We build garden machines for a large power-tool brand, which sells them under its own name and talks the price down every year. It now wants a robotic lawn mower that steers by camera, for owners of small gardens who won't lay a boundary wire. It lives outdoors all season and is hosed clean. Owners complain most about uncut strips along walls. It needs a stop button, keys and a display on top.

The brand supplies:
- an 18 V, 2 Ah slide-on battery pack, 112 × 75 × 43 mm
- camera and radio modules
- a magnetic-strip sensor (104 × 20 × 10 mm) and a tag reader (90 × 90 × 10 mm), both within 90 mm of the ground
- a dock with two sprung 6 mm pins, 370 mm apart and 64 mm up, that meet the nose within ±18 mm sideways and ±2 mm in height. Each presses with 10 N at most; the dock's own stop takes the mower's push.

Volume is 50,000 a year. The price aim is 240 euros ex works, without pack and dock.

We have moulding, machining, sheet-metal, coating and assembly shops. Suppliers nearby cast, forge, extrude, sinter, stamp, bend tube, wind springs and make circuit boards.

| Need | Target |
|---|---|
| Cutting width | at least 160 mm |
| Uncut strip on one side | at most 100 mm |
| Cutting height | 35 to 50 mm or wider, 3 steps or more |
| Speed | at least 0.3 m/s |
| Slope | 30% |
| Length × width × height | at most 720 × 530 × 330 mm |
| Mass | at most 14 kg |
| Motors together | 80 W at 18 V |
| Water | IPX5 |
| Upward pull at the tail | 120 N |
| Safety | IEC 60335-2-107; blades stop when lifted or tipped |

## Design

**What the garden asks**

I size at 14 kg. On a 30% slope gravity pulls with 137 N × 0.287 = 39 N, and long grass adds about a tenth of the load on the ground, 13 N. For shocks I take three times the weight on one wheel, 412 N.

**Where wheels and cutter go**

| Choice | Taken | Rejected |
|---|---|---|
| Driven wheels | two leading, 232 mm across, steered by speed difference | driven at the rear: more grip uphill, but the small caster meets every edge first |
| Cutter | one disc, 60 mm right of centre | centred: a strip of 237 − 90 = 147 mm stays uncut |
| Height setting | dial by hand | motor and spindle: costs a drive and its electronics |

The blades sweep a radius of 90 mm, so they reach 150 mm from the centre line. The wheel trims reach 237 mm, which leaves a strip of 87 mm. The disc lies 119 mm behind the axle and the caster's swivel 328 mm behind it, which keeps the length in hand. The height limit rules out a mast, so the camera head leans over the nose with its lens 246 mm up.

Leading drive wheels leave the tail light. Without the caster, whose stem slides, I estimate the centre of mass 45 mm behind the axle and 137 mm up. Nose down, the caster would then unload at 45 / 137 = 33%, and an estimate 4 mm out would lift the tail on a 30% slope even at steady speed. So a steel bar of 0.57 kg lies on the tub's floor ahead of the caster, 237 mm behind the axle. If the body weighs 13 kg with it, the centre moves back to (12.4 × 45 + 0.57 × 237) / 13 = 53 mm, and the caster unloads at 53 / 137 = 39%. Two thirds of the bar's weight rest on the caster, which costs a little grip uphill.

**Driving each wheel**

The slope needs 52.6 N × 0.116 m / 2 = 3.05 N·m per wheel. A 15 W brushless gearmotor with an 8:1 planetary stage drives two spur stages, 17:47 and 17:69, 90:1 in all. At 0.045 N·m and 78% efficiency that gives 3.15 N·m, at 30 rpm or 0.36 m/s.

A full planetary gearmotor in line with the wheel loses. The shock load bends the shaft with 412 N × 37 mm = 15.2 N·m. On an 8 mm motor shaft that is 303 MPa, on a separate 12 mm axle 90 MPa. The axle runs in two 6001 bearings 40 mm apart. The outer one locates it; the inner slides on a wave washer, which takes up the mouldings' scatter.

At 6 N·m peak the last mesh carries 6 / 0.0345 = 174 N. On teeth 7 mm wide, module 1, that is about 83 MPa at the root: too much for acetal, easy for hardened sintered steel.

Hard braking nose down could still lift the tail: grass that the mower can climb grips the drive wheels, which carry about 90 N uphill, with at least 52.6 / 90 = 0.58 of their load, and 0.39 is enough. So the controller slows the wheels at 0.4 m/s² at most, even at the stop key, and starts them no faster in reverse, which lifts the tail in the same way. On a 30% slope that takes 0.30 + 0.4 / (9.81 × 0.958) = 0.34, which leaves 6 mm for an error in my estimate of the centre of mass. From full speed the mower rolls on for 0.9 s and 16 cm; the blades brake at once.

**Cutting at four heights**

Three pivoting blades fold back when they hit a stone. Each weighs about 3 g and pulls on its screw with 18 N at 2,800 rpm. The 50 W motor drives the disc directly: 0.15 N·m × 293 rad/s = 44 W. There is no belt to buy or adjust, which the price favours.

Motor cup, shield and side rail rise together on two rods, so the rail's underside stays 10 mm below the blades at every height. A helical cam lifts the cup 10 mm per quarter turn, 30 mm in all. It lifts 47 mm beside guides 45 mm long, which would jam only at a friction of 45 / (2 × 47) = 0.48. The cup rests on the cam by its weight and can float up over bumps.

**The caster as lift sensor**

The caster's stem slides 6 mm in two bronze bushes. When the tail is lifted the stem drops, its magnet leaves two Hall switches, and the blades stop. No spring is needed.

Backing into a kerb at peak torque pushes with 12 N·m / 0.116 m = 103 N. With 100 N upward as well, the fork's neck, 32 × 6 mm, sees 13.2 N·m, or about 69 MPa. Die-cast aluminium yields near 160 MPa; wet glass-filled nylon would flex and tire.

**Keeping the hose out**

Tub and cover form one sealed body. The cover's flange overlaps the tub, whose rim squeezes a sponge strip from 6 to 4 mm. The cover's screws enter from below, so the top has no wells for them. A bellows closes the opening round the motor cup. The caster's bushes leak, so a blind cap with an O-ring shuts their tower off, and the switches read the magnet through its roof. Bought sponge tape seals the pods and the head, and saves moulded gaskets.

**Dock, sensors and leads**

A block ahead of each wheel holds a contact plate behind a slot of 46 × 14 mm. The block leans forward 15°, so rain runs out of the slot. The strip sensor hangs in a pod under the nose and the tag reader in a bay behind the left wheel.

Leads end in plugs. They cross the sealed walls through split grommets or M8 sockets. The leads to the cover have loops, so that it can stand 130 mm above the tub while they are plugged in.

**Materials and processes**

At 50,000 a year moulds pay for themselves. Main walls are 3 mm, with 1° of draft and 0.6° on ribs. Screws form their own thread in cored bosses.

| Pieces | Material | Process |
|---|---|---|
| Tub, drive cases and lids, motor cup, disc, stem cap | PA6-GF30, for stiffness | injection moulding; the cup's guide bores are reamed |
| Cover, rear chassis, decks, head, handle, charge blocks | ASA, coloured through, so no paint | injection moulding |
| Comb, shield, side rail, wheel rims and backs | PP-GF30, cheaper than nylon | injection moulding |
| Drive tyres; caster tyre | TPE; EPDM | moulded over the rim; pressed |
| Height cam, latch bolt | acetal, for sliding | injection moulding |
| Caster fork | aluminium A380 | die casting, stem bore reamed |
| Axles, caster stem | stainless 303 | turning; the drive axles' flats are milled |
| Disc hub | aluminium 6061 | turning |
| Gears | steel | sintering, hardening |
| Blades | stainless 420 | stamping, hardening, grinding |
| Contacts | brass, nickel-plated | stamping |

Motors, bearings, most seals, inserts, screws, sockets, display and the tail's steel bar are bought.

**Building and servicing it**

1. Glue the steel bar into the tub's tail, and screw the finished wheel drives, pods and hatch to the tub.
2. Fit cam, cutter carrier, bellows, caster and boards.
3. Plug in the built-up cover, lower it and screw it on.
4. Add rear chassis, decks, comb and shield. The shield clamps the bellows, so test for leaks now, then add disc and wheels.

Each blade comes off with one screw. A wheel needs its trim and one nut removed.

**Check against the brief**

| Target | Verdict |
|---|---|
| Cutting width | met, 180 mm against at least 160 |
| Uncut strip | met on paper, 87 mm on the right with the wheel trim touching the wall; whether the camera steers within the 13 mm left to the limit of 100 is to be tested |
| Cutting height | met, 30 to 60 mm in four steps against 35 to 50 in three |
| Speed | met, 0.36 m/s against at least 0.3 |
| Slope | to be tested; torque is 3.15 against 3.05 N·m on paper, nose down the tail lifts at 39% on paper, or at 30% and less if braked or started in reverse harder than the controller allows, and grip and stability are open: uphill the drive wheels carry about 90 N, so they must grip with 52.6 / 90 = 0.58, also on wet grass |
| Size | met, 641 × 474 × 295 mm with the caster trailing, against 720 × 530 × 330 |
| Mass | estimated at 12 to 14 kg; to be weighed |
| Motors | met by rating, 50 + 2 × 15 = 80 W; at full rating they draw 5.5 A, or 99 W, which misses if the brand means the draw; it has to be asked |
| IPX5 | to be tested; the stop key's stem can still let water in while the key is held down |
| A season outdoors | not shown; weathering of plastics and seals and wear of tyres and bushes are to be tested |
| Pull at the tail | to be tested; two screws take 60 N each, 11 mm deep in the handle |
| Safety | missed with the nose lifted, the weak case; the rest is to be tested |
| Dock | met on paper only; at both limits the pin clears the slot's rounded corners by about 0.4 mm, so the scatter of comb, blocks and tyres has to be worked out, and the slot enlarged if it takes more |
| Sensors | met, undersides 73.5 and 58.5 mm up against at most 90 |
| Pack and controls | met; the pack slides on in a well under a lid, and stop key, six keys and display are on top |
| Price | not costed; parts, moulds and assembly have to be added up against 240 euros before release; served by direct blade drive, hand dial, unpainted plastics and sponge tape |

Not solved yet: the stop key's stem seal is open while the key is held down, so a hose could wet the inside. The stem needs a seal that stays shut over its whole 4.5 mm stroke.

A trade-off I accept:
- With all motors at full rating they draw 2 × 1.2 + 3.1 = 5.5 A, so the 2 Ah pack lasts 22 minutes at most.

**Raised nose**

One weak spot I don't accept: the drive axles have no lift switch. A raised nose is caught only by a tilt sensor, a chip on the main board that isn't drawn, from 30°, when the drive wheels are already about 170 mm off the ground. This may fall short of the standard. The drive wheels need lift sensing of their own, which raises the price. It has to be worked out how each drive can sink a few millimetres when its wheel hangs free, and so work a switch, while its gasket stays tight and the tub still takes the shocks.

The model that follows doesn't have this yet, and it holds up the release.

design.py (build123d, millimetres) builds the pieces and their assembly, and ends with product, the parts list, where each made piece names the folder of its shop programs. Its other words: bodies: what moves as one, the first standing still; joins: how the copies of a body hold; joints: a tree, each at 0 in the pose drawn; after: joints that move first; holds_by: the pair that keeps a setting, or hand, or load; lifted: off the floor for this move; stops: copies that meet at the end of a range; couples: gears, screws, belts and cables; followers: pushed along until they touch; rolls: how it runs on the floor; springs: their two ends; cables: drawn only; order: each copy with the way it comes from, and how far; show: about six seconds of the product at work; along: threaded on before the wire is fixed; yearly: how many are made in a year; spec: the ratings, loads, sizes and flows of such a product; drives: what moves each axis; tools: tool points with their payload. Part 1 of 4:

FILE: design.py
"""Robotic lawn mower with a camera: two leading drive wheels, a trailing caster and an offset three-blade disc.

x runs from the drive axle to the caster, +y is the mower's right side, z is up from the lawn.
"""

import functools
import math

from build123d import *


def both(half):
    """A closed outline from its corners (x, y, radius) on the right side, front to rear."""
    return [(x, -y, r) for x, y, r in half] + half[::-1]


def paired(spots):
    """Each spot on the right side, and its twin on the left."""
    return [(x, side * y) for x, y in spots for side in (1, -1)]


def square(x0, x1, y0, y1, r):
    return [(x0, y0, r), (x1, y0, r), (x1, y1, r), (x0, y1, r)]


def polar(r, angle, centre=(0, 0)):
    return centre[0] + r * math.cos(math.radians(angle)), centre[1] + r * math.sin(math.radians(angle))


def lean(height, draft):
    return abs(height) * math.tan(math.radians(draft))


# Mouldings
WALL, THIN, BLEND = 3, 2.5, 1.5
DRAFT, RIB_DRAFT = 1, 0.6
# Thread-forming screws by diameter: boss, pilot hole, clearance hole
BIG, MID, SMALL = 4.2, 3.5, 2.9
BOSS = {BIG: 8.4, MID: 7, SMALL: 6}
PILOT = {BIG: 3.3, MID: 2.8, SMALL: 2.3}
CLEAR = {BIG: 4.6, MID: 3.9, SMALL: 3.3}
POCKET = 10

# Drive wheels
WHEEL_R, TREAD_R, RIM_R, WHEEL_W, WHEEL_Y, LUGS = 116, 109, 104, 50, 204, 20
AXLE_Z = WHEEL_R
SPOKES, SPOKE_R, PEG_R, PEG_D = (90, 210, 330), 80, 62, 6
WHEEL_FACE, HUB_FOOT, HUB_SEAT, TRIM_SCREW_R, RIM_T = 22, -23, 11, 27, 3.4

# Wheel drives, in their own frame: z runs outward from the case's inner face
CASE_Y, CASE_DEPTH = 119, 44
CASE = [(-98, -54, 27), (42, -54, 24), (42, 42, 10), (-98, 42, 10)]
MODULE, PINION, IDLER, OUTPUT, BACKLASH = 1, 17, 47, 69, 0.1
TRAIN_ANGLE, PLANETARY = 198, 8
IDLER_AT = polar(MODULE * (PINION + OUTPUT) / 2, TRAIN_ANGLE)
MOTOR_AT = polar(MODULE * (PINION + IDLER) / 2, TRAIN_ANGLE, IDLER_AT)
MOTOR_D, MOTOR_L, MOTOR_FACE, MOTOR_PCD = 36, 50, 29, 28
OUTPUT_AT, OUTPUT_W, FIRST_AT, FIRST_W, IDLER_FOOT, IDLER_BORE, IDLER_PIN = 27.5, 7, 35, 5, 27.5, 8, 13
INNER_BEARING, OUTER_BEARING, BEARING_SEAT, SEAL_AT = 4, 44, 27.8, 53
CASE_SCREWS = [(-88, 32), (-45, 32), (32, 32), (28, -40), (-45, -45), (-88, 5)]
CASE_MOUNTS, MOUNT_DEPTH, CASE_RIM = [(-58, 7), (-58, 31), (16, 7)], 12, CASE_DEPTH - 1
# The mounting holes, and three like them that core out the block between the first two
CASE_HOLES = CASE_MOUNTS + [(CASE_MOUNTS[0][0], out) for out in (13, 19, 25)]
MOTOR_SCREWS = [polar(MOTOR_PCD / 2, TRAIN_ANGLE + 45 + 90 * k, MOTOR_AT) for k in range(4)]
AXLE_D, AXLE_FLATS, GEAR_SEAT, GEAR_FLATS, GEAR_GROOVE, GEAR_CLIP_T = 12, 10, 16, 13, 12, 1.3
# The outer bearing locates the axle. The inner one slides in its seat, on a wave washer that takes up the mouldings' scatter
SLIDING_SEAT, WAVE_GAP = 28.1, INNER_BEARING - THIN
# The idler's bush closes to this bore as it is pressed in, and the pin is ground under size
BUSH_BORE, IDLER_PIN_D = 6.01, 5.97
WHEEL_SEAT = WHEEL_Y - CASE_Y + HUB_FOOT
# The wheel nut's washer lands on the axle's shoulder, so the hub takes no clamping force
AXLE_NECK, AXLE_END = WHEEL_SEAT + HUB_SEAT - HUB_FOOT, 109
THREAD_FROM = AXLE_NECK + 1.5

# Tub
RIM = both([(-182, 166, 30), (125, 166, 40), (212, 148, 25), (264, 62, 20), (366, 54, 25)])
NOSE = both([(-174, 158, 22), (-101, 158, 6), (-101, 72, 3), (-40, 72, 6)])
BELLY = [(-120, -118, 6), (46, -118, 3), (46, -137, 8), (147, -137, 8), (147, -28, 6), (168, -14, 10), (168, 137, 10), (46, 137, 8), (46, 118, 3), (-120, 118, 6)]
TAIL = both([(120, 135, 6), (196, 135, 10), (218, 108, 10), (218, 45, 10), (357, 45, 18)])
RIM_Z, LEDGE_Z, TAIL_Z, BELLY_Z, NOSE_Z = 164, 158, 135, 115, 105
# The nose runs up to the belly in a ramp. Between hatch and guard the belly steps up again, into a hollow that goes on over the shield's front
NOSE_RAMP_X, STEP_Z = -59, 125
STEP = [(-14, -62, 3), (58, -62, 6), (58, 104, 6), (3, 104, 6), (3, -11, 5), (-14, -11, 3)]
# The tub's rim is a tongue. It stands in a groove under the cover's flange, with play to each side for the scatter and growth of two long mouldings
TONGUE, RIM_PLAY, SEAL_W, COVER_Z, GROOVE_Z, FLANGE_Z = 2.4, 2, 6, 159, 168, 170.5
BARREL_X, BARREL_Z, BARREL_R, BARREL_END = MOTOR_AT[0], AXLE_Z + MOTOR_AT[1], 22, 93
LEAD_NOTCH_W, LEAD_NOTCH_Z = 14, 129
# The guide rods locate the cover. Its screws go in from below, through wide holes at the top of tubes in the tub
COVER_SCREWS, COVER_BOSS, TUBE_D, WIDE_HOLE = paired([(-146, 79), (-137, 138), (56, 146.5), (120, 146.5), (229, 79)]), 19, 13, 6
HOOP_EARS = paired([(375, 20)])
# The plugs of strip sensor and radio pass these holes, and a split grommet then closes round the lead
GROMMETS, GROMMET_D = [(-88, 25, NOSE_Z), (100, -80, BELLY_Z)], 14
# Sealed sockets for the two charging leads and the tag reader, with the way that each plug's lead leaves
WALL_SOCKETS = [(-114, 116, NOSE_Z, -90), (-114, -116, NOSE_Z, 90), (166, -46, TAIL_Z, -20)]
BREATHER_AT, BREATHER_D, DRAIN_AT, DRAIN_TOP = (-120, 80), 8, (80, -34), 163
# A steel bar on the tail's floor, between its ribs, moves the centre of mass 8 back, so that the caster keeps its load nose down
WEIGHT_X, WEIGHT_L, WEIGHT_W, WEIGHT_T = 237, 122, 50, 12

# Cutter, drawn at its highest setting
DISC_AT, DISC_D, BLADE_R, BLADE_Z = (119, 60), 150, 65, 60
BLADE_L, BLADE_W, BLADE_T, BLADE_HOLE, BLADE_EYE, BEVEL = 35, 18, 0.7, 5.3, 10.5, 20
BLADE_ANGLES = (-4, 116, 236)
DISC_RIM_Z, DISC_HUB_Z, HUB_PCD, HUB_D, HUB_FLANGE, HUB_PILOT, HUB_BOSS = 63, 76, 22, 34, 7, 13, 16
SHIELD_Z, SHIELD_HOLE = 88, (215, 30)
SHIELD = [(-4, 0, 6), (25, -40, 10), (160, -46, 4), (162, -35, 2), (189, -35, 5), (189, -10, 3), (226, -10, 10), (234, 20, 30), (234, 112, 10), (186, 112, 3), (186, 171, 5), (54, 171, 5), (52, 112, 6), (-4, 112, 6)]
RAIL_Z, RAIL_Y, RAIL_SCREWS = 50, 156, [(72, 165.5), (120, 165.5), (168, 165.5)]
# The steel shoe under the rail's nose, its screw and the peg that keeps it from turning
SHOE = [(66, 140, 2), (76, 132, 2), (105, 132, 2), (105, 137, 2), (97, 138, 2), (97, 146, 3), (85, 147, 2), (83, 155, 3), (66, 155, 3)]
SHOE_T, SHOE_SCREW, SHOE_PEG, SHOE_PEG_D = 1.2, (74, 149), (91, 140), 6
CUP_R, CUP_Z, CUP_TOP = 35, SHIELD_Z + WALL, 190
# The greased guides are 45 long and the cam lifts 47 beside them, so they would jam only at a friction of 0.48
EAR_FOOT, EAR_TOP = 160, 205
CUP_SCREWS = [polar(28.5, a) for a in (90, 210, 330)]
BLADE_MOTOR_D, BLADE_MOTOR_L, BLADE_MOTOR_PCD, BLADE_SHAFT, SHAFT_END = 45, 60, 32, 10, 8
ROD_D, ROD_R, ROD_Z, ROD_L, ROD_ANGLES, ROD_SLOT = 8, 46, 118, 100, (120, 300), 1.4
RODS = [polar(ROD_R, a, DISC_AT) for a in ROD_ANGLES]
HEIGHT_TRAVEL, FLOAT, DIAL_TURN = 30, 4, 270
CAM_ANGLE, CAM_REACH, CAM_Z, RAMP_R, FINGER_R = 30, 72, 150, 25, 2
CAM_AT = polar(CAM_REACH, CAM_ANGLE, DISC_AT)
DETENT_R, DETENT_HOLE, BALL_D, DETENT_TUBE, STOP_PEG = 18, 4, 6, 10, 5
BALL_Z = CAM_Z - math.sqrt(BALL_D**2 - DETENT_HOLE**2) / 2
DETENT_AT, DETENT_FLOOR = polar(DETENT_R, 0, CAM_AT), TAIL_Z + 2
BELLOWS_R, CUFF_L, BAND_W, LIP_R, LIP_T = 41, 5, 4.6, 31.5, 1.5

# Caster
SWIVEL_X, SWIVEL_POSE, TRAIL, CASTER_R, CASTER_W, TYRE_W, CASTER_BORE = 328, 97, 27, 55, 72, 66, 68
FORK_GAP, FORK_OUT, FORK_FRONT, FORK_TOP, FORK_BOSS, FORK_T = 78, 48, 61, 133, 42, 7
STEM_D, STEM_FOOT, STEM_TOP, TOWER_TOP, LIFT = 10, 117, 180, 165, 6
# The caster's two Hall switches close above 21 mT and open under 7. Its magnet, south pole toward them, gives 40 mT on the ground and 5 when lifted
MAGNET_D, MAGNET_L, MAGNET_POCKET = 4, 2, 4.1
CLIP_Z = TOWER_TOP + 2 + LIFT
# A blind cap shuts the stem's tower off from the sealed body, and the Hall switches read the magnet through its roof
CAP_Z, CAP_WALL, CAP_ROOF, CAP_GAP, CAP_FLANGE, CAP_SCREWS = TOWER_TOP - 8, 1.6, 1.2, 0.7, 2, paired([(0, 24)])
# The cap's O-ring stands on a shoulder of the tower, and enters the cap's bore by a lead-in of 18 degrees
TOWER_D, TOWER_SHOULDER, CAP_CORD, CAP_BORE, CAP_LEAD_IN, GLAND_Z, GLAND_W = 20, 22, 2, 23.3, 2, CAP_Z + 2.5, 3
TYRE_STRETCH = 0.8

# Rear chassis and its decks: planes are (point, normal), given for the right side
FLOOR_Z, FOOT_Z = 130, 50
FLOOR = [((0, 0, FLOOR_Z), (0, 0, 1)), ((0, 120, FLOOR_Z), (0, 0.27, 1)), ((263, 210, 86), (0.32, 0.48, 1))]
DECK_TOP = [((0, 0, 156), (0, 0, 1)), ((125, 226, 124), (0.06, 0.55, 1)), ((263, 210, 112), (0.28, 0.45, 1))]
WING = [(120, 227, 5), (268, 227, 12), (346, 143, 25), (350, 91, 2)]
# The caster well's wall, and the smaller mouth in the floor above it
WELL = [(239, 89, 54), (239, -50, 25), (280, -68, 15), (300, -89, 15)]
MOUTH = [(262, 91, 50), (262, -62, 1), (279, -70, 13), (299, -91, 17)]
REAR = [(73, 140, 3), (73, 172, 4), (120, 174, 10), *WING, *MOUTH, *[(x, -y, r) for x, y, r in WING[::-1]], (120, -174, 10), (73, -172, 4), (73, -140, 3), (150, -140, 10), (150, -30, 8), (172, -16, 10), (172, 140, 10)]
# Each deck reaches in to the tub's tail, and so roofs the well
DECK = [(120, 157, 4), *WING[:-1], (350, 93, 5), (311, 93, 4), (344, 46, 4), (243, 46, 5), (243, 112, 20), (205, 157, 20)]
FIN_T = 3.4
REAR_FINS = [(123, 250, 353), (157, 250, 341), (191, 230, 307)]  # y, root, tip
BAY_AT, BAY_SIZE, BAY_Z, BAY_LID_Z, BAY_PITCH = (213, -141), 128, 54, 56, 108
BAY_SCREWS = [(BAY_AT[0] + i * BAY_PITCH / 2, BAY_AT[1] + j * BAY_PITCH / 2) for i in (-1, 1) for j in (-1, 1)]
DECK_SCREWS = [(138, 214), (229, 214), (259, 214), (295, 174), (337, 107)]
REAR_SCREWS = paired([(138, 148), (215, 39), (228, 96)])
DECK_DRAINS, BAY_WINDOW = paired([(270, 208)]), (-121, -109, 67, 74)  # the window: y0, y1, z0, z1

# Front comb and charging blocks
COMB_FINS, COMB_PITCH, COMB_Z, COMB_FOOT, COMB_REAR, COMB_T = 10, 30.4, 88, 46, -90, 3.6
COMB_TOP = [(-196, 68), (-183, 100), (-180, 100), (-179, 94), (-176, 91), (-138, 91), (COMB_REAR, 65)]
COMB_SCREWS = paired([(-149, 2 * COMB_PITCH), (-149, 4 * COMB_PITCH)])
# The outer three fins of each side and their rear bar make a frame, which is cored from above
FRAME_FINS, FRAME_W, FRAME_BAR, FRAME_FRONT, FRAME_WALL = 3, 9, 11, -175, 2.3
GUSSET_Z, GUSSET_TIP, GUSSET_T = 50, (-127, 190), 3.4
# The blocks lean forward. Their place is the middle of the back; screws, lead and lid's rests are given across and up from there
BLOCK_X, BLOCK_Y, BLOCK_Z, BLOCK_W, BLOCK_H, BLOCK_DEPTH, BLOCK_LEAN = -137, 185, 70, 82, 62, 27, 15
BLOCK_SCREWS = [(10, 14), (28, 14)]
BLOCK_LEAD, BLOCK_RESTS, LEAD_HOLE, CONTACT_PITCH, CONTACT_T = (19, 8), (-20, 20), 6, 60, 0.8

# Covers under the tub
POD_FRONT, POD_STEP, POD_REAR, POD_NARROW, POD_WIDE, POD_R = -131, -106, -60, 58, 69, 4
POD = both([(POD_FRONT, POD_NARROW, POD_R), (POD_STEP, POD_NARROW, 0), (POD_STEP, POD_WIDE, POD_R), (POD_REAR, POD_WIDE, POD_R)])
POD_SCREW, POD_Z, POD_FIXINGS = (-74, 0), 70, paired([(-116, 44)])
BOX = square(56, 143, -135, -63, 10)
BOX_Z, BOX_FIXINGS = 83, [(68, -99), (131, -99)]
# A loop of sponge tape seals each pod to the tub. It lies in a rebate in the rim, behind a lip that bears on the tub
POD_WALL, POD_LIP, POD_REBATE, POD_SEAL_T = 3.5, 1.5, 2, 3
HATCH = square(-47, 43, -115, -65, 4)
HATCH_SCREWS, PORT_AT = [(-41, -91), (37, -91)], (11, -89)
# The hatch's O-ring enters its bore by a lead-in of 18 degrees, and stands on a shoulder behind it
PORT_D, PORT_LEAD_IN, PORT_H, PORT_SPIGOT, PORT_CORD = 36, 2.2, 7, 30, 3.5
GUARD_SCREWS, GUARD_Z = [(-10, 8), (-10, 108)], 103

# Top cover and what stands on it
DECK_Z, CONSOLE_Z, COVER_LEAN, COVER_INSET = 222, 238, 2, TONGUE + RIM_PLAY
BONNET = ((-182, 0, 196), (-0.324, 0, 1))
HUMP = [(108, 58, 10), (217, 58, 8), (217, 112, 12), (200, 137, 12), (108, 137, 10)]
DIAL_D, DIAL_Z, DIAL_BORE, DIAL_GAP = 54, 231, 17.4, 0.3
# The well leaves 18 for a finger on each side of the pack, whose socket stands on a plinth above the drained floor
BATTERY_X, BATTERY_Y, BATTERY_SLIDE, WELL_HALF = 68, -77, 14, 59
BATTERY_WELL, COLLAR_Z, PLINTH_Z, WELL_Z = square(62, 200, BATTERY_Y - WELL_HALF, BATTERY_Y + WELL_HALF, 8), 237, 175, 170
SOCKET_SCREWS, BATTERY_LEAD, BATTERY_HOLE = [(112, BATTERY_Y), (160, BATTERY_Y)], (BATTERY_X + 16, BATTERY_Y), 18
HINGE_X, HINGE_Z, LID_Z, LATCH_X, LATCH_TRAVEL, BUTTON_GAP = 56, 236, 243, 172, 5, 0.1
STOP_X, STOP_TRAVEL, STOP_FLOOR, STOP_COLLAR = 324, 4.5, 232, 240
# A soft sponge ring on the stop key's arm hugs its stem. The key's spring squeezes it from 3 to 2 in a seat in the guide's foot, whose rim stops the arm
STOP_FOOT, STOP_SEAT_D, STOP_SEAT_DEPTH, STOP_SEAL = 220, 11, 2, (6.5, 10, 3)
DISPLAY_X, KEYS = 234, [(x, y) for x in (271, 288) for y in (-18, 0, 18)]
RAIN_SCREWS = paired([(188, 7)])
SHOULDER = [(-186, 60, 8), (-45, 60, 25), (2, 100, 12), (2, 168, 10), (-186, 168, 30)]
SHOULDER_H, SHOULDER_PEGS, SOCKET_D = 26, [(-162, 85), (-104, 122), (-30, 120)], 9
HEAD = both([(-232, 36, 16), (-38, 32, 8)])
HEAD_TOP, HEAD_TIP = ((-208, 0, 295), (0.257, 0, 1)), ((-232, 0, 270), (-1, 0, 0.8))
HEAD_SCREWS, HEAD_CABLE = paired([(-135, 18), (-62, 18)]), (-100, 0)
FACE_ANGLE, FACE_FOOT, LENS_UP = 39, -160, 64
HEAD_SPAN, HEAD_WALL = (195, 300), 4
# The face's skirt laps the head's walls, and is glued to them all round with polyurethane sealant. Its sides have their own draft, and a land at its foot takes the gate
FACE_SKIRT, GLUE_GAP, FACE_SIDES = 7, 0.2, both([(-1.5, 29.9, 0), (100, 30.4, 0)])
# A loop of sponge tape seals the head to the bonnet. It lies in a rebate in the wall's foot, and crosses under the face's skirt
HEAD_FOOT, HEAD_LIP, HEAD_REBATE, HEAD_SEAL_T = both([(FACE_FOOT, 34.5, 6), HEAD[2]]), 1.5, 2, 3
CREST_X, CREST_R, CREST_Z, CREST_L, CREST_RIBS = 26, 19, 258, 170, 9
CREST_SCREWS, CREST_SEAT = paired([(CREST_X, 60)]), 252
HOOP_Z, HOOP_STEP_Z, HOOP_H, HOOP_W, ARM_T, HOOP_BOLTS, BOLT_HOLE = 171, 176, 38, 16, 3.4, [(106, 181), (106, 198)], 4.8
HOOP_Y = RIM[-1][1] - COVER_INSET - lean(HOOP_Z - COVER_Z, COVER_LEAN) + ARM_T
HOOP = both([(95, HOOP_Y, 0), (232, HOOP_Y, 45), (383, 56, 30)])

# Boards: x0, x1, half width, z of the underside, mounting holes
BOARD_T = 1.6
MAIN_BOARD = (-130, 46, 55, 137, paired([(-124, 49), (-42, 49), (40, 49)]))
PANEL_BOARD = (212, 314, 36, 225.9, paired([(217, 31), (260, 31), (299, 31)]))
LIFT_BOARD = (SWIVEL_X - 34, SWIVEL_X + 6, 22, 184, paired([(SWIVEL_X - 20, 16)]))
# Sockets on the main board
SOCKETS = {"battery": (36, -26), "charge": (27, -49), "left motor": (-85, -47), "right motor": (-85, 47), "blade motor": (4, 47), "panel": (41, -7), "lift": (41, 10),
           "camera": (-124, 24), "strip sensor": (-124, 0), "radio": (-56, -49), "tag reader": (-29, -49), "speaker": (-17, -49)}
PANEL_SOCKETS, LIFT_SOCKET = {"main": (240, -20), "rain": (222, 10), "display": (261, 0)}, (SWIVEL_X - 29, 0)


# Shapes that mouldings are built from


def outline(corners, inset=0, z=0):
    """The outline through corners (x, y, radius), moved inward by inset."""
    if sum(a[0] * b[1] - b[0] * a[1] for a, b in zip(corners, corners[1:] + corners[:1])) < 0:
        corners = corners[::-1]
    spots, arcs = [Vector(x, y, z) for x, y, _ in corners], []
    for k, spot in enumerate(spots):
        come, go = (spot - spots[k - 1]).normalized(), (spots[(k + 1) % len(spots)] - spot).normalized()
        turn = math.atan2(come.cross(go).Z, come.dot(go))
        inward = Vector(-come.Y - go.Y, come.X + go.X).normalized()
        spot = spot + inward * (inset / math.cos(turn / 2))
        r = max(corners[k][2] - math.copysign(1, turn) * inset, 0.4) if corners[k][2] else 0
        run = r * abs(math.tan(turn / 2))
        arcs.append((spot - come * run, spot + inward * math.copysign(r / math.cos(turn / 2) - r, turn), spot + go * run, r))
    edges = []
    for (start, middle, end, r), following in zip(arcs, arcs[1:] + arcs[:1]):
        edges += [Edge.make_three_point_arc(start, middle, end)] if r else []
        edges.append(Edge.make_line(end, following[0]))
    return Wire(edges)


def taper(corners, z0, z1, inset=0, draft=DRAFT):
    """A block with that outline at z0, which narrows toward z1 by its draft."""
    return Solid.make_loft([outline(corners, inset, z0), outline(corners, inset + lean(z1 - z0, draft), z1)], ruled=True)


def rounded(block, r, z):
    """The block with the edges of its level face at z rounded."""
    return block.fillet(r, [e for e in block.edges() if abs(e.bounding_box().min.Z - z) + abs(e.bounding_box().max.Z - z) < 0.01])


def tray(corners, rim, floor, edge, inset=0, draft=DRAFT):
    """The body of a cup, open at rim and rounded at its floor; with an inset, the room inside it."""
    floor += math.copysign(inset, rim - floor)
    return rounded(taper(corners, rim, floor, inset, draft), max(edge - inset, 0.8), floor)


def cone(at, d, z0, z1, draft=RIB_DRAFT):
    """Round, d across at z0 and narrowing toward z1."""
    plane = Plane((*at, z0), x_dir=(1, 0, 0), z_dir=(0, 0, z1 - z0))
    return Solid.make_cone(d / 2, d / 2 - lean(z1 - z0, draft), abs(z1 - z0), plane) if draft else Solid.make_cylinder(d / 2, abs(z1 - z0), plane)


def pin(at, d, z0, z1):
    return cone(at, d, z0, z1, 0)


def boss(at, d, tip, root, draft=RIB_DRAFT):
    return cone(at, d, tip, root, -draft)


def cross_pin(start, way, d, length):
    return Solid.make_cylinder(d / 2, length, Plane(start, z_dir=way))


def rib(a, b, tip, root, t=1.8):
    """A straight rib from a to b, t thick at its tip."""
    along = (Vector(b) - Vector(a)).normalized()
    side = Vector(-along.Y, along.X) * (t / 2)
    return taper([(p.X, p.Y, 0) for p in (Vector(a) - side, Vector(b) - side, Vector(b) + side, Vector(a) + side)], tip, root, draft=-RIB_DRAFT)


def roof_rib(a, b, planes, depth):
    """A rib that hangs that deep under those planes."""
    along = (Vector(b) - Vector(a)).normalized()
    side = Vector(-along.Y, along.X)

    def section(drop):
        grow = lean(depth - drop, RIB_DRAFT)
        spots = [Vector(end) + along * (way * grow) + side * (hand * (0.9 + grow)) for end, way, hand in ((a, -1, -1), (b, 1, -1), (b, 1, 1), (a, -1, 1))]
        return Wire.make_polygon([(p.X, p.Y, level(planes, (p.X, p.Y)) - drop) for p in spots])

    return Solid.make_loft([section(depth), section(1)], ruled=True)


def slab(profile, y0=-300, y1=300):
    """A side view (x, z), drawn out across the mower."""
    return Solid.extrude(Face(Wire.make_polygon([(x, y0, z) for x, z in profile])), (0, y1 - y0, 0))


def spun(profile, at=(0, 0)):
    """A section (r, z) turned about an upright axis. A third number rounds that corner."""
    if any(len(corner) == 3 for corner in profile):
        section = Plane((*at, 0), x_dir=(1, 0, 0), z_dir=(0, -1, 0)) * outline([(*corner, 0)[:3] for corner in profile])
    else:
        section = Wire.make_polygon([(at[0] + r, at[1], z) for r, z in profile])
    return Solid.revolve(Face(section), 360, Axis((*at, 0), (0, 0, 1)))


def under(planes, drop=0, block=None):
    """What lies of the block under all those planes and their twins on the left, each lowered by drop."""
    block = block or Solid.make_box(800, 600, 440, Plane((-320, -300, -60)))
    for (x, y, z), (a, b, c) in planes:
        for side in (1, -1) if b else (1,):
            normal = Vector(a, side * b, c).normalized()
            block = block.split(Plane(Vector(x, side * y, z) - normal * drop, z_dir=normal), Keep.BOTTOM)
    return block


def level(planes, at):
    """The height of those planes over a spot."""
    return min(z - (a * (at[0] - x) + b * (abs(at[1]) - y)) / c for (x, y, z), (a, b, c) in planes)


def common(a, b):
    return max(a.intersect(b).solids(), key=lambda s: s.volume)


def pilot(at, d, mouth, end):
    """The cored hole for a thread-forming screw of that diameter."""
    return cone(at, PILOT[d] + 0.1, mouth, end, 0.55)


def post_holes(at, d, tip, back, depth=13):
    """A tall post's pilot hole from its tip, and its core from the back."""
    way = math.copysign(1, back - tip)
    return [pilot(at, d, tip, tip + way * depth), boss(at, PILOT[d] + 0.6, tip + way * (depth + 2), back)]


def gear(teeth, z0, z1):
    """An involute spur gear with a tooth on +x."""
    pitch = MODULE * teeth / 2
    base, tip, root = pitch * math.cos(math.radians(20)), pitch + MODULE, pitch - 1.25 * MODULE
    involute = lambda r: math.tan(math.acos(min(base / r, 1))) - math.acos(min(base / r, 1))
    half = lambda r: math.degrees((math.pi * MODULE / 2 - BACKLASH) / (2 * pitch) + involute(pitch) - involute(r))
    foot, edges = max(base, root), []
    for k in range(teeth):
        spot = lambda r, side, k=k: Vector(*polar(r, 360 * k / teeth + side * half(r)), z0)
        for side in (-1, 1):
            edges.append(Edge.make_three_point_arc(spot(foot, side), spot(pitch, side), spot(tip, side)))
            edges += [Edge.make_line(spot(root, side), spot(foot, side))] if foot > root else []
        edges += [Edge.make_line(spot(tip, -1), spot(tip, 1)), Edge.make_line(spot(root, 1), spot(root, -1, k + 1))]
    return Solid.extrude(Face(Wire(edges)), (0, 0, z1 - z0))


def flatted(d, flat, z0, z1, sides=(1,), draft=0):
    """A round with a flat that far from its axis on +x, or at those multiples of that distance."""
    shaft = cone((0, 0), d, z0, z1, draft)
    for side in sides:
        shaft = shaft.split(Plane((side * flat, 0, z0), z_dir=(math.copysign(1, side), 0, lean(1, draft))), Keep.BOTTOM)
    return shaft


# The sealed body


def tub_body(t):
    """The tub's outside; with t, the room within."""
    top = LEDGE_Z + 4
    nose = tray(NOSE, top, NOSE_Z, 5, t).split(Plane(Vector(-160, 0, NOSE_Z) + Vector(0.87, 0, 0.49) * t, z_dir=(-0.87, 0, -0.49)), Keep.BOTTOM)
    nose = nose.split(Plane(Vector(NOSE_RAMP_X, 0, NOSE_Z) + Vector(-0.68, 0, 0.73) * t, z_dir=(0.68, 0, -0.73)), Keep.BOTTOM)
    rim = taper(RIM, LEDGE_Z, RIM_Z) if not t else taper(RIM, RIM_Z, LEDGE_Z + t, TONGUE + 0.1)
    return [rim, nose, tray(BELLY, top, BELLY_Z, 2 + t / 2, t), tray(TAIL, top, TAIL_Z, 4, t)]


# The plane in which a motor's trough ends. It leans for the mould's shut-off, and runs out in the belly's inner wall
TROUGH_LEAN = 3.2
TROUGH_END = Plane((0, BELLY[-1][1] - WALL - 0.5, LEAD_NOTCH_Z + 4), z_dir=(0, 1, -lean(1, TROUGH_LEAN)))


def barrel(r, end, top):
    """The trough under the tub that takes a wheel motor."""
    flare = lean(top - BARREL_Z, 1.5)
    left, right = (BARREL_X - r, end - 5, BARREL_Z), (BARREL_X + r, end - 5, BARREL_Z)
    rim = [left, (BARREL_X - r - flare, end - 5, top), (BARREL_X + r + flare, end - 5, top), right]
    section = Wire([Edge.make_three_point_arc(left, (BARREL_X, end - 5, BARREL_Z - r), right), *(Edge.make_line(a, b) for a, b in zip(rim, rim[1:]))])
    return common(Solid.extrude(Face(section), (0, 40, 0)), taper(square(-120, -20, end - 1.2, BELLY[-1][1], 0), LEDGE_Z + 4, 60)).split(TROUGH_END, Keep.BOTTOM)


def rear_seat(at):
    """The height of a screw's seat in the rear chassis."""
    return FLOOR_Z + 2 if level(FLOOR, at) == FLOOR_Z else round(level(FLOOR, at) + 3.5)


def cover_seat(at):
    """The height at which a tube of the tub meets its boss in the cover."""
    return round(min(level([BONNET], at), DECK_Z)) - COVER_BOSS


def make_tub():
    mirrored = lambda shapes: [*shapes, *(s.mirror(Plane.XZ) for s in shapes)]
    with BuildPart() as tub:
        add(tub_body(0) + mirrored([barrel(BARREL_R, BARREL_END, BELLY_Z + 2)]))
        add(tub_body(WALL), mode=Mode.SUBTRACT)
        add(mirrored([barrel(BARREL_R - 2.7, BARREL_END + 2.7, BELLY_Z + 5)]), mode=Mode.SUBTRACT)
        # A notch lets the motor's lead pass under the wall as the drive slides in, and a kerb keeps the floor's condensate out of the trough
        side, kerb = BELLY[-1][1], [(BARREL_X + i * BARREL_R, BARREL_END) for i in (-1, 1)]
        holes = mirrored([taper(square(BARREL_X - LEAD_NOTCH_W / 2, BARREL_X + LEAD_NOTCH_W / 2, side - 6, side + 2, 0), BELLY_Z - 1, LEAD_NOTCH_Z)])
        # Seat of the gasket's tab, which closes that notch
        holes += mirrored([taper(square(BARREL_X - BARREL_R - 1, BARREL_X + BARREL_R + 1, side - 1.3, side + 2, 0), BELLY_Z - 1, LEAD_NOTCH_Z + 7)])
        solids = mirrored([rib(a, b, BELLY_Z + 8, BELLY_Z + 1) for a, b in (kerb, *(((x, y - 0.5), (x, side - 2.5)) for x, y in kerb))])
        solids += mirrored([taper(square(BARREL_X - LEAD_NOTCH_W, BARREL_X + LEAD_NOTCH_W, side - 8, side - 2, 0), BELLY_Z + 1, LEAD_NOTCH_Z + 2).split(TROUGH_END, Keep.TOP)])
        for at in COVER_SCREWS:
            root, seat = NOSE_Z if at[0] < NOSE[-2][0] else LEDGE_Z, cover_seat(at)
            solids.append(boss(at, TUBE_D + 4.4, seat, root + 1))
            holes += [boss(at, TUBE_D, seat - WALL, root - 1), pin(at, WIDE_HOLE, seat - 4, seat + 1)]
        # Slotted ears, where the handle's screws also hold the cover's tail down
        for x, y in HOOP_EARS:
            solids += [taper(square(x - reach, x + 7, y - 7, y + 7, 2), LEDGE_Z, z) for reach, z in ((20, LEDGE_Z - WALL), (13, COVER_Z))]
            holes.append(taper(square(x - CLEAR[BIG] / 2 - 1, x + CLEAR[BIG] / 2 + 1, y - CLEAR[BIG] / 2, y + CLEAR[BIG] / 2, 2), COVER_Z + 1, LEDGE_Z - 4, draft=-DRAFT))
        # Standpipe that leads the battery well's drain out through the belly
        solids.append(boss(DRAIN_AT, 19, DRAIN_TOP, BELLY_Z + 1))
        holes.append(boss(DRAIN_AT, 14, DRAIN_TOP + 1, BELLY_Z - 1))
        # The hollow behind the belly's step
        solids.append(rounded(taper(STEP, BELLY_Z + 1, STEP_Z + WALL, -WALL, 2), 4, STEP_Z + WALL))
        holes.append(rounded(taper(STEP, BELLY_Z - 1, STEP_Z, 0, 2), 1.5, STEP_Z))
        # Collar and bore of the hatch's port
        r = PORT_D / 2
        solids.append(cone(PORT_AT, PORT_D + 5.4, BELLY_Z + 1, BELLY_Z + PORT_H))
        holes.append(spun([(0, BELLY_Z - 1), (r + lean(PORT_LEAD_IN + 1, 18), BELLY_Z - 1), (r, BELLY_Z + PORT_LEAD_IN), (r - lean(PORT_H, RIB_DRAFT), BELLY_Z + PORT_H + 1), (0, BELLY_Z + PORT_H + 1)], PORT_AT))
        # Seats of the two wheel drives
        for at in paired([(x, CASE_Y + out) for x, out in CASE_MOUNTS]):
            solids.append(pin(at, 9, LEDGE_Z + 1, AXLE_Z + CASE[2][1] - lean(CASE_Y + CASE_RIM - abs(at[1]) - 4.5, RIB_DRAFT)))
            holes.append(pin(at, CLEAR[BIG], LEDGE_Z - 2, LEDGE_Z + 4))
        # Blind bosses for screws from below
        for spots, d, floor in ((COMB_SCREWS, BIG, NOSE_Z), ([POD_SCREW], MID, NOSE_Z), (GUARD_SCREWS, MID, BELLY_Z), (HATCH_SCREWS, SMALL, BELLY_Z)):
            solids += [boss(at, BOSS[d], floor + 13, floor + 1) for at in spots]
            holes += [pilot(at, d, floor - 1, floor + 11) for at in spots]
        for at in REAR_SCREWS:
            tip = rear_seat(at) + WALL
            solids.append(boss(at, BOSS[BIG], tip + 14, tip + 1) if tip == TAIL_Z and at[0] < 218 else boss(at, BOSS[BIG], tip, LEDGE_Z + 1))
            holes.append(pilot(at, BIG, tip - 1, tip + 12 if tip == TAIL_Z and at[0] < 218 else LEDGE_Z))
        holes += [pin(at, CLEAR[BIG], NOSE_Z - 1, NOSE_Z + 4) for at in POD_FIXINGS] + [pin(at, CLEAR[MID], BELLY_Z - 1, BELLY_Z + 4) for at in BOX_FIXINGS]
        holes += [pin((x, y), GROMMET_D, z - 1, z + 4) for x, y, z in GROMMETS]
        holes += [pin((x, y), 8.2, z - 1, z + 4) for x, y, z, _ in WALL_SOCKETS] + [pin(BREATHER_AT, BREATHER_D, NOSE_Z - 1, NOSE_Z + 4)]
        # Posts of the main and lift boards
        for x, y in MAIN_BOARD[4]:
            root = NOSE_Z if x < NOSE_RAMP_X else BELLY_Z if x < STEP[0][0] else STEP_Z
            solids.append(boss((x, y), BOSS[MID if root == NOSE_Z else SMALL], MAIN_BOARD[3], root + 1))
            holes += post_holes((x, y), SMALL, MAIN_BOARD[3], root - 1) if root == NOSE_Z else [pilot((x, y), SMALL, MAIN_BOARD[3], root + WALL)]
        for at in LIFT_BOARD[4]:
            solids.append(boss(at, BOSS[MID], LIFT_BOARD[3], TAIL_Z + 1))
            holes += post_holes(at, SMALL, LIFT_BOARD[3], TAIL_Z - 1)
        # Opening for the motor cup, spigot of the bellows, sockets of the guide rods
        solids += [boss(DISC_AT, 2 * BELLOWS_R, BELLY_Z - 5, BELLY_Z + 1), *(boss(at, ROD_D + 5, EAR_FOOT - HEIGHT_TRAVEL - 0.5, BELLY_Z + 1) for at in RODS)]
        holes += [boss(DISC_AT, 2 * BELLOWS_R - 5, BELLY_Z + 4, BELLY_Z - 6), *(pin(at, ROD_D - 0.05, ROD_Z, RIM_Z) for at in RODS)]
        # Pivot of the height cam and the tube of its detent
        solids += [boss(CAM_AT, 22, CAM_Z, TAIL_Z + 1), boss(CAM_AT, 16.2, CAM_Z + 12, CAM_Z - 1), boss(DETENT_AT, DETENT_TUBE, CAM_Z - 0.5, TAIL_Z + 1)]
        holes += [boss(CAM_AT, 16.6, CAM_Z - 2.5, TAIL_Z - 1), boss(CAM_AT, 11.2, CAM_Z + 9.5, CAM_Z - 3), pin(DETENT_AT, BALL_D + 0.3, DETENT_FLOOR, CAM_Z)]
        # Tower of the caster stem with four gussets, two of which end in the bosses of its cap
        swivel, tower = (SWIVEL_X, 0), boss((SWIVEL_X, 0), TOWER_D, TOWER_TOP, GLAND_Z - 1)
        solids += [tower.chamfer(CHAMFER, None, tower.faces().sort_by(Axis.Z)[-1].edges()), boss(swivel, TOWER_SHOULDER, GLAND_Z, TAIL_Z + 1)]
        solids += [rib(polar(8.5, a, swivel), polar(26, a, swivel), CAP_Z, TAIL_Z + 1) for a in (0, 90, 180, 270)] + [boss((SWIVEL_X + x, y), BOSS[SMALL], CAP_Z, TAIL_Z + 1) for x, y in CAP_SCREWS]
        holes += [pilot((SWIVEL_X + x, y), SMALL, CAP_Z, TAIL_Z + WALL) for x, y in CAP_SCREWS]
        holes += [pin(swivel, 13.88, TAIL_Z - 1, TAIL_Z + 10.5), cone(swivel, 13.4, TAIL_Z + 10, TOWER_TOP - 10), pin(swivel, 13.88, TOWER_TOP - 10.5, TOWER_TOP)]
        # Floor ribs
        ahead, behind = [((-30, y), (x - 1, y)) for x, y in ((STEP[0][0], -56), (STEP[0][0], -20), (STEP[3][0], 20), (STEP[3][0], 70))], [((STEP[1][0] + 1, y), (x, y)) for x, y in ((144.5, -56), (156, -10))]
        solids += [rib(a, b, BELLY_Z + 9, BELLY_Z + 1) for a, b in (((-30, -115.5), (-30, 115.5)), ((66, 110), (165.5, 110)), *ahead, *behind)] + [rib((x, -155), (x, 155), NOSE_Z + 10, NOSE_Z + 2.5) for x in (-150, -140)]
        solids += [rib((215.5, y), (SWIVEL_X - 30, y), TAIL_Z + 12, TAIL_Z + 1) for y in (-28, 28)]
        add(solids)
        add(holes, mode=Mode.SUBTRACT)
    return tub.part


def unsqueezed(low, high, free):
    """Foot and top of a sponge seal at its free height, midway between the faces that squeeze it."""
    return (low + high - free) / 2, (low + high + free) / 2


def make_seal():
    """Square sponge strip in the cover's groove, which the tub's tongue squeezes from 6 to 4."""
    levels = unsqueezed(RIM_Z, GROOVE_Z, SEAL_W)
    with BuildPart() as seal:
        add(taper(RIM, *levels, (TONGUE - SEAL_W) / 2, 0))
        add(taper(RIM, *levels, (TONGUE + SEAL_W) / 2, 0), mode=Mode.SUBTRACT)
    return seal.part


@functools.cache
def cover_body(t):
    """The top cover's outside; with t, the room within."""
    walls = under([BONNET], t, taper(RIM, COVER_Z, 262, COVER_INSET + t, COVER_LEAN))
    flanks = [((0, 162, 210), (0, 0.8, 1)), ((125, 162, 210), (0.17, 0.8, 1)), ((240, 93, 210), (0.7, 0.42, 1))]
    bonnet = common(walls, taper(square(-220, 4, -200, 200, 0), 150, 270, t, COVER_LEAN))
    bonnet = bonnet.fillet(BLEND + WALL - t, bonnet.faces().sort_by(Axis.Z)[-1].edges())
    deck = rounded(under([((0, 0, DECK_Z), (0, 0, 1)), *flanks], t), BLEND + WALL - t, DECK_Z - t).split(Plane.YZ.offset(-20))
    console = under([((264, 54, 230), (0.08, 1, 1)), ((358, 0, 230), (1, 0, 1))], t, tray(square(206, 380, -56, 56, 8), 150, CONSOLE_Z, 4, t))
    return common(walls, deck.fuse(console)).fuse(bonnet, tray(HUMP, 205, CONSOLE_Z, 6, t, 2) - Solid.make_box(200, 200, 15, Plane((60, 0, 200))))


def hoop_bolt(x, z, side, out=0):
    """A place on the cover's leaning side wall, z pointing outward."""
    normal = Vector(0, side * math.cos(math.radians(COVER_LEAN)), math.sin(math.radians(COVER_LEAN)))
    return Plane(Vector(x, side * (RIM[-1][1] - COVER_INSET - lean(z - COVER_Z, COVER_LEAN)), z) + normal * out, x_dir=(1, 0, 0), z_dir=normal).location


HINGE_LUGS, LUG_HOLE = (BATTERY_WELL[0][1] + 2, BATTERY_WELL[2][1] - 2), 2.92
LATCH_WINDOW = square(195, 202, BATTERY_Y - 8, BATTERY_Y + 8, 0), 229.5, 234.1
PLINTH = square(BATTERY_X + 2, BATTERY_X + 108, BATTERY_Y - 30, BATTERY_Y + 30, 4)
bonnet_seat = lambda at: round(level([BONNET], at) - 5)

def make_cover():
    inner = CONSOLE_Z - WALL
    with BuildPart() as cover:
        flange = taper(RIM, COVER_Z, FLANGE_Z, -RIM_PLAY - THIN)
        add([cover_body(0), flange.chamfer(1.2, None, flange.faces().sort_by(Axis.Z)[-1].edges())])
        add(cover_body(WALL), mode=Mode.SUBTRACT)
        # The flange sheds the rain outside the tub. The seal's groove lies under it, and the wall ends 1 above the tub's ledge
        groove = taper(RIM, COVER_Z - 1, GROOVE_Z, -RIM_PLAY, RIB_DRAFT) - taper(RIM, COVER_Z - 1, GROOVE_Z, COVER_INSET + 0.1, -RIB_DRAFT)
        add([groove, taper(RIM, COVER_Z - 1, LEDGE_Z + WALL + 1, TONGUE)], mode=Mode.SUBTRACT)
        # Battery well, dial recess and stop key recess, each with its wall
        stop = square(STOP_X - 20, STOP_X + 20, -23, 23, 7)
        add([tray(BATTERY_WELL, DECK_Z - WALL, WELL_Z - WALL, 4), taper(BATTERY_WELL, DECK_Z - WALL, COLLAR_Z)])
        add([cone(CAM_AT, DIAL_D + 7, inner + 1, DIAL_Z - WALL), cone(CAM_AT, DIAL_BORE + 5, DIAL_Z - 1, 220), taper(stop, inner + 1, STOP_FLOOR - WALL, -THIN), cone((STOP_X, 0), STOP_SEAT_D + 3, STOP_FLOOR - 1, STOP_FOOT)])
        holes = [rounded(taper(BATTERY_WELL, COLLAR_Z, WELL_Z, WALL - 0.2), 1, WELL_Z), cone(CAM_AT, DIAL_D + 2, CONSOLE_Z + 1, DIAL_Z), taper(stop, CONSOLE_Z + 1, STOP_FLOOR)]
        add(holes, mode=Mode.SUBTRACT)
        # The socket's hollow plinth
        add(taper(PLINTH, WELL_Z - 1, PLINTH_Z))
        add(taper(PLINTH, WELL_Z - WALL - 1, PLINTH_Z - WALL, WALL), mode=Mode.SUBTRACT)
        # Blind bosses of the cover's screws, lugs under the handle, spout of the well's drain
        solids = [common(boss(at, 9, cover_seat(at), 262), cover_body(1)) for at in COVER_SCREWS] + [taper(square(x - 6, x + 5, y - 5, y + 5, 1.5), COVER_Z, HOOP_STEP_Z) for x, y in HOOP_EARS]
        holes = [pilot(at, BIG, cover_seat(at), cover_seat(at) + COVER_BOSS - 4) for at in COVER_SCREWS] + [boss(at, CLEAR[BIG], HOOP_STEP_Z, COVER_Z) for at in HOOP_EARS]
        solids.append(cone(DRAIN_AT, 10, WELL_Z - 1, DRAIN_TOP - 8))
        holes.append(cone(DRAIN_AT, 6, WELL_Z + 1, DRAIN_TOP - 9))
        # A collar round the dial's bore rises under the dial, and a groove drains its recess
        x, y = polar(DIAL_D / 2, 0, CAM_AT)
        solids += [boss(CAM_AT, DIAL_BORE + 4, DIAL_Z + 3.5, DIAL_Z - 1), taper(square(x + 2, x + 6.5, y - 4.5, y + 4.5, 0), inner, DIAL_Z - WALL)]
        holes += [pin(CAM_AT, DIAL_BORE, DIAL_Z, 219), boss(CAM_AT, DIAL_BORE, DIAL_Z, DIAL_Z + 4, DRAFT), taper(square(x - 2, x + 14, y - 2, y + 2, 0), CONSOLE_Z + 1, DIAL_Z)]
        # Seams across the deck, and the groove along the console's right edge
        holes += [rib((x, BATTERY_WELL[2][1] + 6), (x, HUMP[0][1] - 2), DECK_Z - 0.6, DECK_Z + 1, 1.4) for x in (HUMP[0][0] - 4, 176)] + [rib((214, 45), (284, 39.5), CONSOLE_Z - 0.8, CONSOLE_Z + 1, 2.5)]
        # The stop key's guide rises above its recess, and a groove drains the recess
        solids += [boss((STOP_X, 0), 11, STOP_COLLAR, STOP_FLOOR - 1), common(taper(square(STOP_X + 21, STOP_X + 33, -4.5, 4.5, 0), inner + 1, STOP_FLOOR - WALL), cover_body(1))]
        holes += [cone((STOP_X, 0), 7.7, STOP_COLLAR, STOP_FOOT), cone((STOP_X, 0), STOP_SEAT_D, STOP_FOOT, STOP_FOOT + STOP_SEAT_DEPTH, 3), taper(square(STOP_X + 18, STOP_X + 40, -2, 2, 0), CONSOLE_Z + 1, STOP_FLOOR)]
        # Hinge lugs of the battery lid, and the window that its latch enters
        for y in HINGE_LUGS:
            side = [(HINGE_X - 3.5, DECK_Z - 1), (HINGE_X + 4.5, DECK_Z - 1), (HINGE_X + 3.5, HINGE_Z + 2), (HINGE_X + 2, HINGE_Z + 3.5), (HINGE_X - 2, HINGE_Z + 3.5), (HINGE_X - 3.2, HINGE_Z + 2)]
            solids.append(common(slab(side), rib((40, y), (70, y), HINGE_Z + 4, DECK_Z - 1, 3.4)))
        holes += [cross_pin((HINGE_X, HINGE_LUGS[0] - 5, HINGE_Z), (0, 1, 0), LUG_HOLE, 2 * WELL_HALF + 6), taper(*LATCH_WINDOW, draft=0)]
        holes += [cross_pin((x, side * 150, z), (0, side, 0), BOLT_HOLE, 20) for x, z in HOOP_BOLTS for side in (1, -1)]
        # Battery socket
        solids += [boss(at, BOSS[MID], PLINTH_Z - 13, PLINTH_Z - 1) for at in SOCKET_SCREWS]
        holes += [pilot(at, MID, PLINTH_Z + 1, PLINTH_Z - 11) for at in SOCKET_SCREWS] + [pin(BATTERY_LEAD, BATTERY_HOLE, PLINTH_Z - 4, PLINTH_Z + 1)]
        # Upper ends of the guide rods, which stop the floating cutter. The second socket is a slot that points at the first
        mouth, first, second = EAR_TOP + FLOAT, *RODS
        slot = lambda d, z0, z1, draft: Location((*second, 0), (0, 0, ROD_ANGLES[1])) * taper(square(-(d + ROD_SLOT) / 2, (d + ROD_SLOT) / 2, -d / 2, d / 2, d / 2 - 0.1), z0, z1, draft=draft)
        solids += [boss(first, ROD_D + 5, mouth, DECK_Z - 1), slot(ROD_D + 5, mouth, DECK_Z - 1, -RIB_DRAFT)]
        for d, end, draft in ((ROD_D + 0.3, DECK_Z - WALL, RIB_DRAFT), (ROD_D + 1.8, mouth + 1.5, 30)):
            holes += [cone(first, d, mouth, end, draft), slot(d, mouth, end, draft)]
        # Room for the gate's scar at either end of the display window
        holes.append(taper(square(DISPLAY_X - 21, DISPLAY_X + 21, -5, 5, 0.5), CONSOLE_Z + 0.1, CONSOLE_Z - 1.5))
        # Console: display window, key holes, bosses of the panel board, rain electrodes
        holes += [taper(square(DISPLAY_X - 20, DISPLAY_X + 20, -26, 26, 4), CONSOLE_Z + 0.1, CONSOLE_Z - 1.5, -0.2), taper(square(DISPLAY_X - 16, DISPLAY_X + 16, -22, 22, 2), CONSOLE_Z, inner - 1)]
        holes += [pin(at, 10.6, CONSOLE_Z + 1, inner - 1) for at in KEYS] + [pin(at, 4.2, DECK_Z + 1, DECK_Z - 4) for at in RAIN_SCREWS]
        solids += [boss(at, BOSS[SMALL], PANEL_BOARD[3] + BOARD_T, inner + 1) for at in PANEL_BOARD[4]]
        holes += [pilot(at, SMALL, PANEL_BOARD[3], inner + 1.2) for at in PANEL_BOARD[4]]
        # Ticks of the four cutting heights
        holes += [rib(polar(DIAL_D / 2 + 0.5, a, CAM_AT), polar(DIAL_D / 2 + 5, a, CAM_AT), CONSOLE_Z - 0.5, CONSOLE_Z + 1, 1.5) for a in range(45, 360, 90)]
        # Ribs under bonnet and deck
        ribs = [((x, -158), (x, 158)) for x in (-125, -85, -45)] + [((-175, y), (-1, y)) for x, y in paired([(0, 45), (0, 102)])]
        solids += [common(roof_rib(a, b, [BONNET], 22), cover_body(1.5)) for a, b in ribs]
        solids += [rib(a, b, DECK_Z - 15, DECK_Z - 1) for a, b in (((50, -134), (50, 134)), ((50, 24), (130, 24)), *(((x, BATTERY_WELL[2][1] - 1.5), (x, 24)) for x in (130, 165)), ((165, 24), (204, 24)))]
        # Seats of the head, crest and shoulders
        solids += [under([BONNET], 1, boss(at, 9, bonnet_seat(at), 262)) for at in HEAD_SCREWS] + [under([BONNET], 1, boss(at, SOCKET_D + 5, bonnet_seat(at) - 7.5, 262)) for at in paired(SHOULDER_PEGS)]
        solids += [boss(at, 12.6, CREST_SEAT + WALL, DECK_Z - 1) for at in CREST_SCREWS]
        holes += [boss(at, 8, CREST_SEAT, DECK_Z - 4) for at in CREST_SCREWS]
        holes += [pin(at, CLEAR[MID], 170, 262) for at in HEAD_SCREWS + CREST_SCREWS] + [boss(at, SOCKET_D, bonnet_seat(at) - 5, 262) for at in paired(SHOULDER_PEGS)]
        # The camera's cable passes through a standpipe inside the head
        solids.append(boss(HEAD_CABLE, 17, bonnet_seat(HEAD_CABLE) + 16, 210) - under([BONNET], 1))
        holes.append(boss(HEAD_CABLE, 12, 210, 262))
        add(solids)
        add(holes, mode=Mode.SUBTRACT)
    return cover.part


# Rear chassis


def bay_window(reach=4):
    """The window in the bay's front wall, from inside the bay to that far ahead of it."""
    y0, y1, z0, z1 = BAY_WINDOW
    mouth = Plane((BAY_AT[0] - BAY_SIZE / 2, 0, 0), x_dir=(0, 1, 0), z_dir=(1, 0, 0))
    return mouth * taper(square(y0, y1, z0, z1, 0.8), 5, -reach, draft=-DRAFT)


def make_rear_chassis():
    roof, hollow = under(FLOOR, -WALL), under(FLOOR)
    top, bay = FLOOR_Z + 6, square(BAY_AT[0] - BAY_SIZE / 2, BAY_AT[0] + BAY_SIZE / 2, BAY_AT[1] - BAY_SIZE / 2, BAY_AT[1] + BAY_SIZE / 2, 10)
    fin = lambda y, profile, t=FIN_T: common(slab(profile), rib((100, y), (380, y), FOOT_Z, top, t))
    with BuildPart() as chassis:
        plate = common(taper(REAR, top, 70, draft=RIB_DRAFT), roof) - hollow
        # Side skirts, six fins and the short fin beside the cutter
        hanging = [fin(side * 224.2, [(121.4, top), (122.4, 72), (142, FOOT_Z), (264, FOOT_Z), (266, top)], WALL) for side in (1, -1)]
        for y, root, tip in REAR_FINS:
            z = level(FLOOR, (root, y))
            hanging.append(fin(y, [(root - 1, top), (root, z), (root + 26, FOOT_Z + 2), (tip - 12, FOOT_Z + 2), (tip, FOOT_Z + 10), (tip + 3, top)]))
            hanging.append(fin(-y, [(274.5, top), (275.5, FOOT_Z + 12), (281, FOOT_Z + 4), (tip - 12, FOOT_Z + 4), (tip, FOOT_Z + 12), (tip + 3, top)]))
        hanging.append(fin(193, [(127, top), (128, 72), (138, 57), (170, 57), (172, top)]))
        # Wall of the caster well: low at the front, deep at its two ends
        well = [(400, 89, 0), *WELL, (400, -89, 0)]
        wall = taper(well, top, FOOT_Z, -4.3, RIB_DRAFT) - taper(well, top, FOOT_Z, 0, -RIB_DRAFT)
        for fall, span in (([(246, 84), (266, 60), (282, FOOT_Z + 2)], (0, 120)), ([(268, 84), (296, FOOT_Z + 2)], (-120, 0))):
            hanging.append(common(wall, slab([(220, top), (220, 84), *fall, (340, FOOT_Z + 2), (350, FOOT_Z + 12), (353, top)], *span)))
        # Square bay with a post in each corner
        hanging += [taper(bay, BAY_Z, top, draft=-RIB_DRAFT) - taper(bay, BAY_Z, top, 2.6, RIB_DRAFT), *(boss(at, BOSS[MID], BAY_LID_Z + THIN, top) for at in BAY_SCREWS)]
        add([plate, *(common(shape, roof) for shape in hanging)])
        # A bead on each side of the cutter
        add([roof_rib(a, b, [((x, y, z + 2), normal) for (x, y, z), normal in FLOOR], 3) for a, b in (((176, -24), (236, -24)), ((176, 174), (222, 174)))])
        spots = paired(DECK_SCREWS) + REAR_SCREWS
        add([boss(at, POCKET + 4.6, rear_seat(at) + WALL, 60) - under(FLOOR, -1) for at in spots])
        holes = [h for at in spots for h in (cone(at, POCKET, rear_seat(at) - 12, rear_seat(at)), pin(at, CLEAR[BIG], rear_seat(at) - 1, rear_seat(at) + 4), boss(at, BOSS[BIG] + 0.8, rear_seat(at) + WALL, top + 4))]
        holes += [h for at in BAY_SCREWS for h in post_holes(at, MID, BAY_LID_Z + THIN, top, 9)]
        # The tag reader's cable leaves the bay by a notch in its rim
        holes += [pin(WALL_SOCKETS[2][:2], 17, FLOOR_Z - 1, top), taper(square(200, 226, bay[2][1] - 5, bay[2][1] + 2, 0), BAY_Z - 1, BAY_Z + 11)]
        holes += [bay_window(), *(pin(at, 5.5, 70, top) for at in DECK_DRAINS)]
        add(holes, mode=Mode.SUBTRACT)
    return chassis.part


@functools.cache
def make_right_deck():
    body = under(DECK_TOP, 0, taper(DECK, 80, 160))
    with BuildPart() as deck:
        add(body)
        add(under(DECK_TOP, WALL, taper(DECK, 80, 160, WALL)), mode=Mode.SUBTRACT)
        add(under(FLOOR, -WALL), mode=Mode.SUBTRACT)
        add([under(DECK_TOP, 1, boss(at, BOSS[BIG], rear_seat(at) + WALL, 160)) for at in DECK_SCREWS])
        add([pilot(at, BIG, rear_seat(at) + WALL, level(DECK_TOP, at) - 3.6) for at in DECK_SCREWS], mode=Mode.SUBTRACT)
    return deck.part


def make_left_deck():
    with BuildPart() as deck:
        add(mirror(make_right_deck(), Plane.XZ, mode=Mode.PRIVATE))
    return deck.part


def make_bay_lid():
    half = BAY_SIZE / 2 - 3.1
    with BuildPart() as lid:
        add(taper(square(-half, half, -half, half, 7), THIN, 0))
        # A bead round the middle panel, cut back at the screws
        bead = [(x * i, y * j, 2) for i, j, order in ((1, 1, 1), (-1, 1, -1), (-1, -1, 1), (1, -1, -1)) for x, y in ((55, 43), (43, 55))[::order]]
        add(taper(bead, 0.5, -1) - taper(bead, 0.5, -1, 1.8, -DRAFT))
        add(taper(square(-12, 12, half - 1, half + 3, 0), THIN, 0))
        with GridLocations(BAY_PITCH, BAY_PITCH, 2, 2):
            Cylinder(CLEAR[MID] / 2, 10, mode=Mode.SUBTRACT)
    return lid.part


# Front end


def comb_block(drop=0):
    """What lies under the comb's upper face."""
    return slab([(-230, 68 - drop), *((x, z - drop) for x, z in COMB_TOP), (-60, COMB_TOP[-1][1] - drop), (-60, 0), (-230, 0)])


def block_back(side, behind=0):
    """The leaning plane of a charging block's back, z pointing forward."""
    forward = Vector(-math.cos(math.radians(BLOCK_LEAN)), 0, -math.sin(math.radians(BLOCK_LEAN)))
    return Plane(Vector(BLOCK_X, side * BLOCK_Y, BLOCK_Z) - forward * behind, x_dir=(0, -1, 0), z_dir=forward)


def comb_frame(ys, t):
    """The right side's frame round the fins at ys, and its gusset; with t, the room within."""
    half, plan = FRAME_W / 2 - t, []
    for y in ys:
        point = [] if t else [(FRAME_FRONT - 3.5, y - 1), (FRAME_FRONT - 3.5, y + 1)]
        plan += [(COMB_REAR - FRAME_BAR + t, y - half), (FRAME_FRONT + t / 4, y - half), *point, (FRAME_FRONT + t / 4, y + half), (COMB_REAR - FRAME_BAR + t, y + half)]
    plan = [(COMB_REAR - t, ys[0] - half), *plan[1:-1], (COMB_REAR - t, ys[-1] + half)]
    sole = slab([(-196, 102), (-196, 64.3 + 1.2 * t), (-168 + t / 3, COMB_FOOT + t), (-80, COMB_FOOT + 1 + t), (-80, 102)])
    frame = common(taper([(*at, 0) for at in plan], COMB_FOOT - 1, 101, draft=-RIB_DRAFT), sole)
    x, y = GUSSET_TIP
    plan = [(-160, ys[-1] - t, 0), (COMB_REAR - 0.5, ys[-1] - t, 0), (COMB_REAR - 0.5, ys[-1] + 9, 0), (x, y, 3), (-160, y, 0)]
    gusset = taper(plan, GUSSET_Z + 1.1 * t, 101, 1.1 * t, -RIB_DRAFT).split(block_back(1, GUSSET_T if t else 0), Keep.BOTTOM)
    return [frame, gusset]
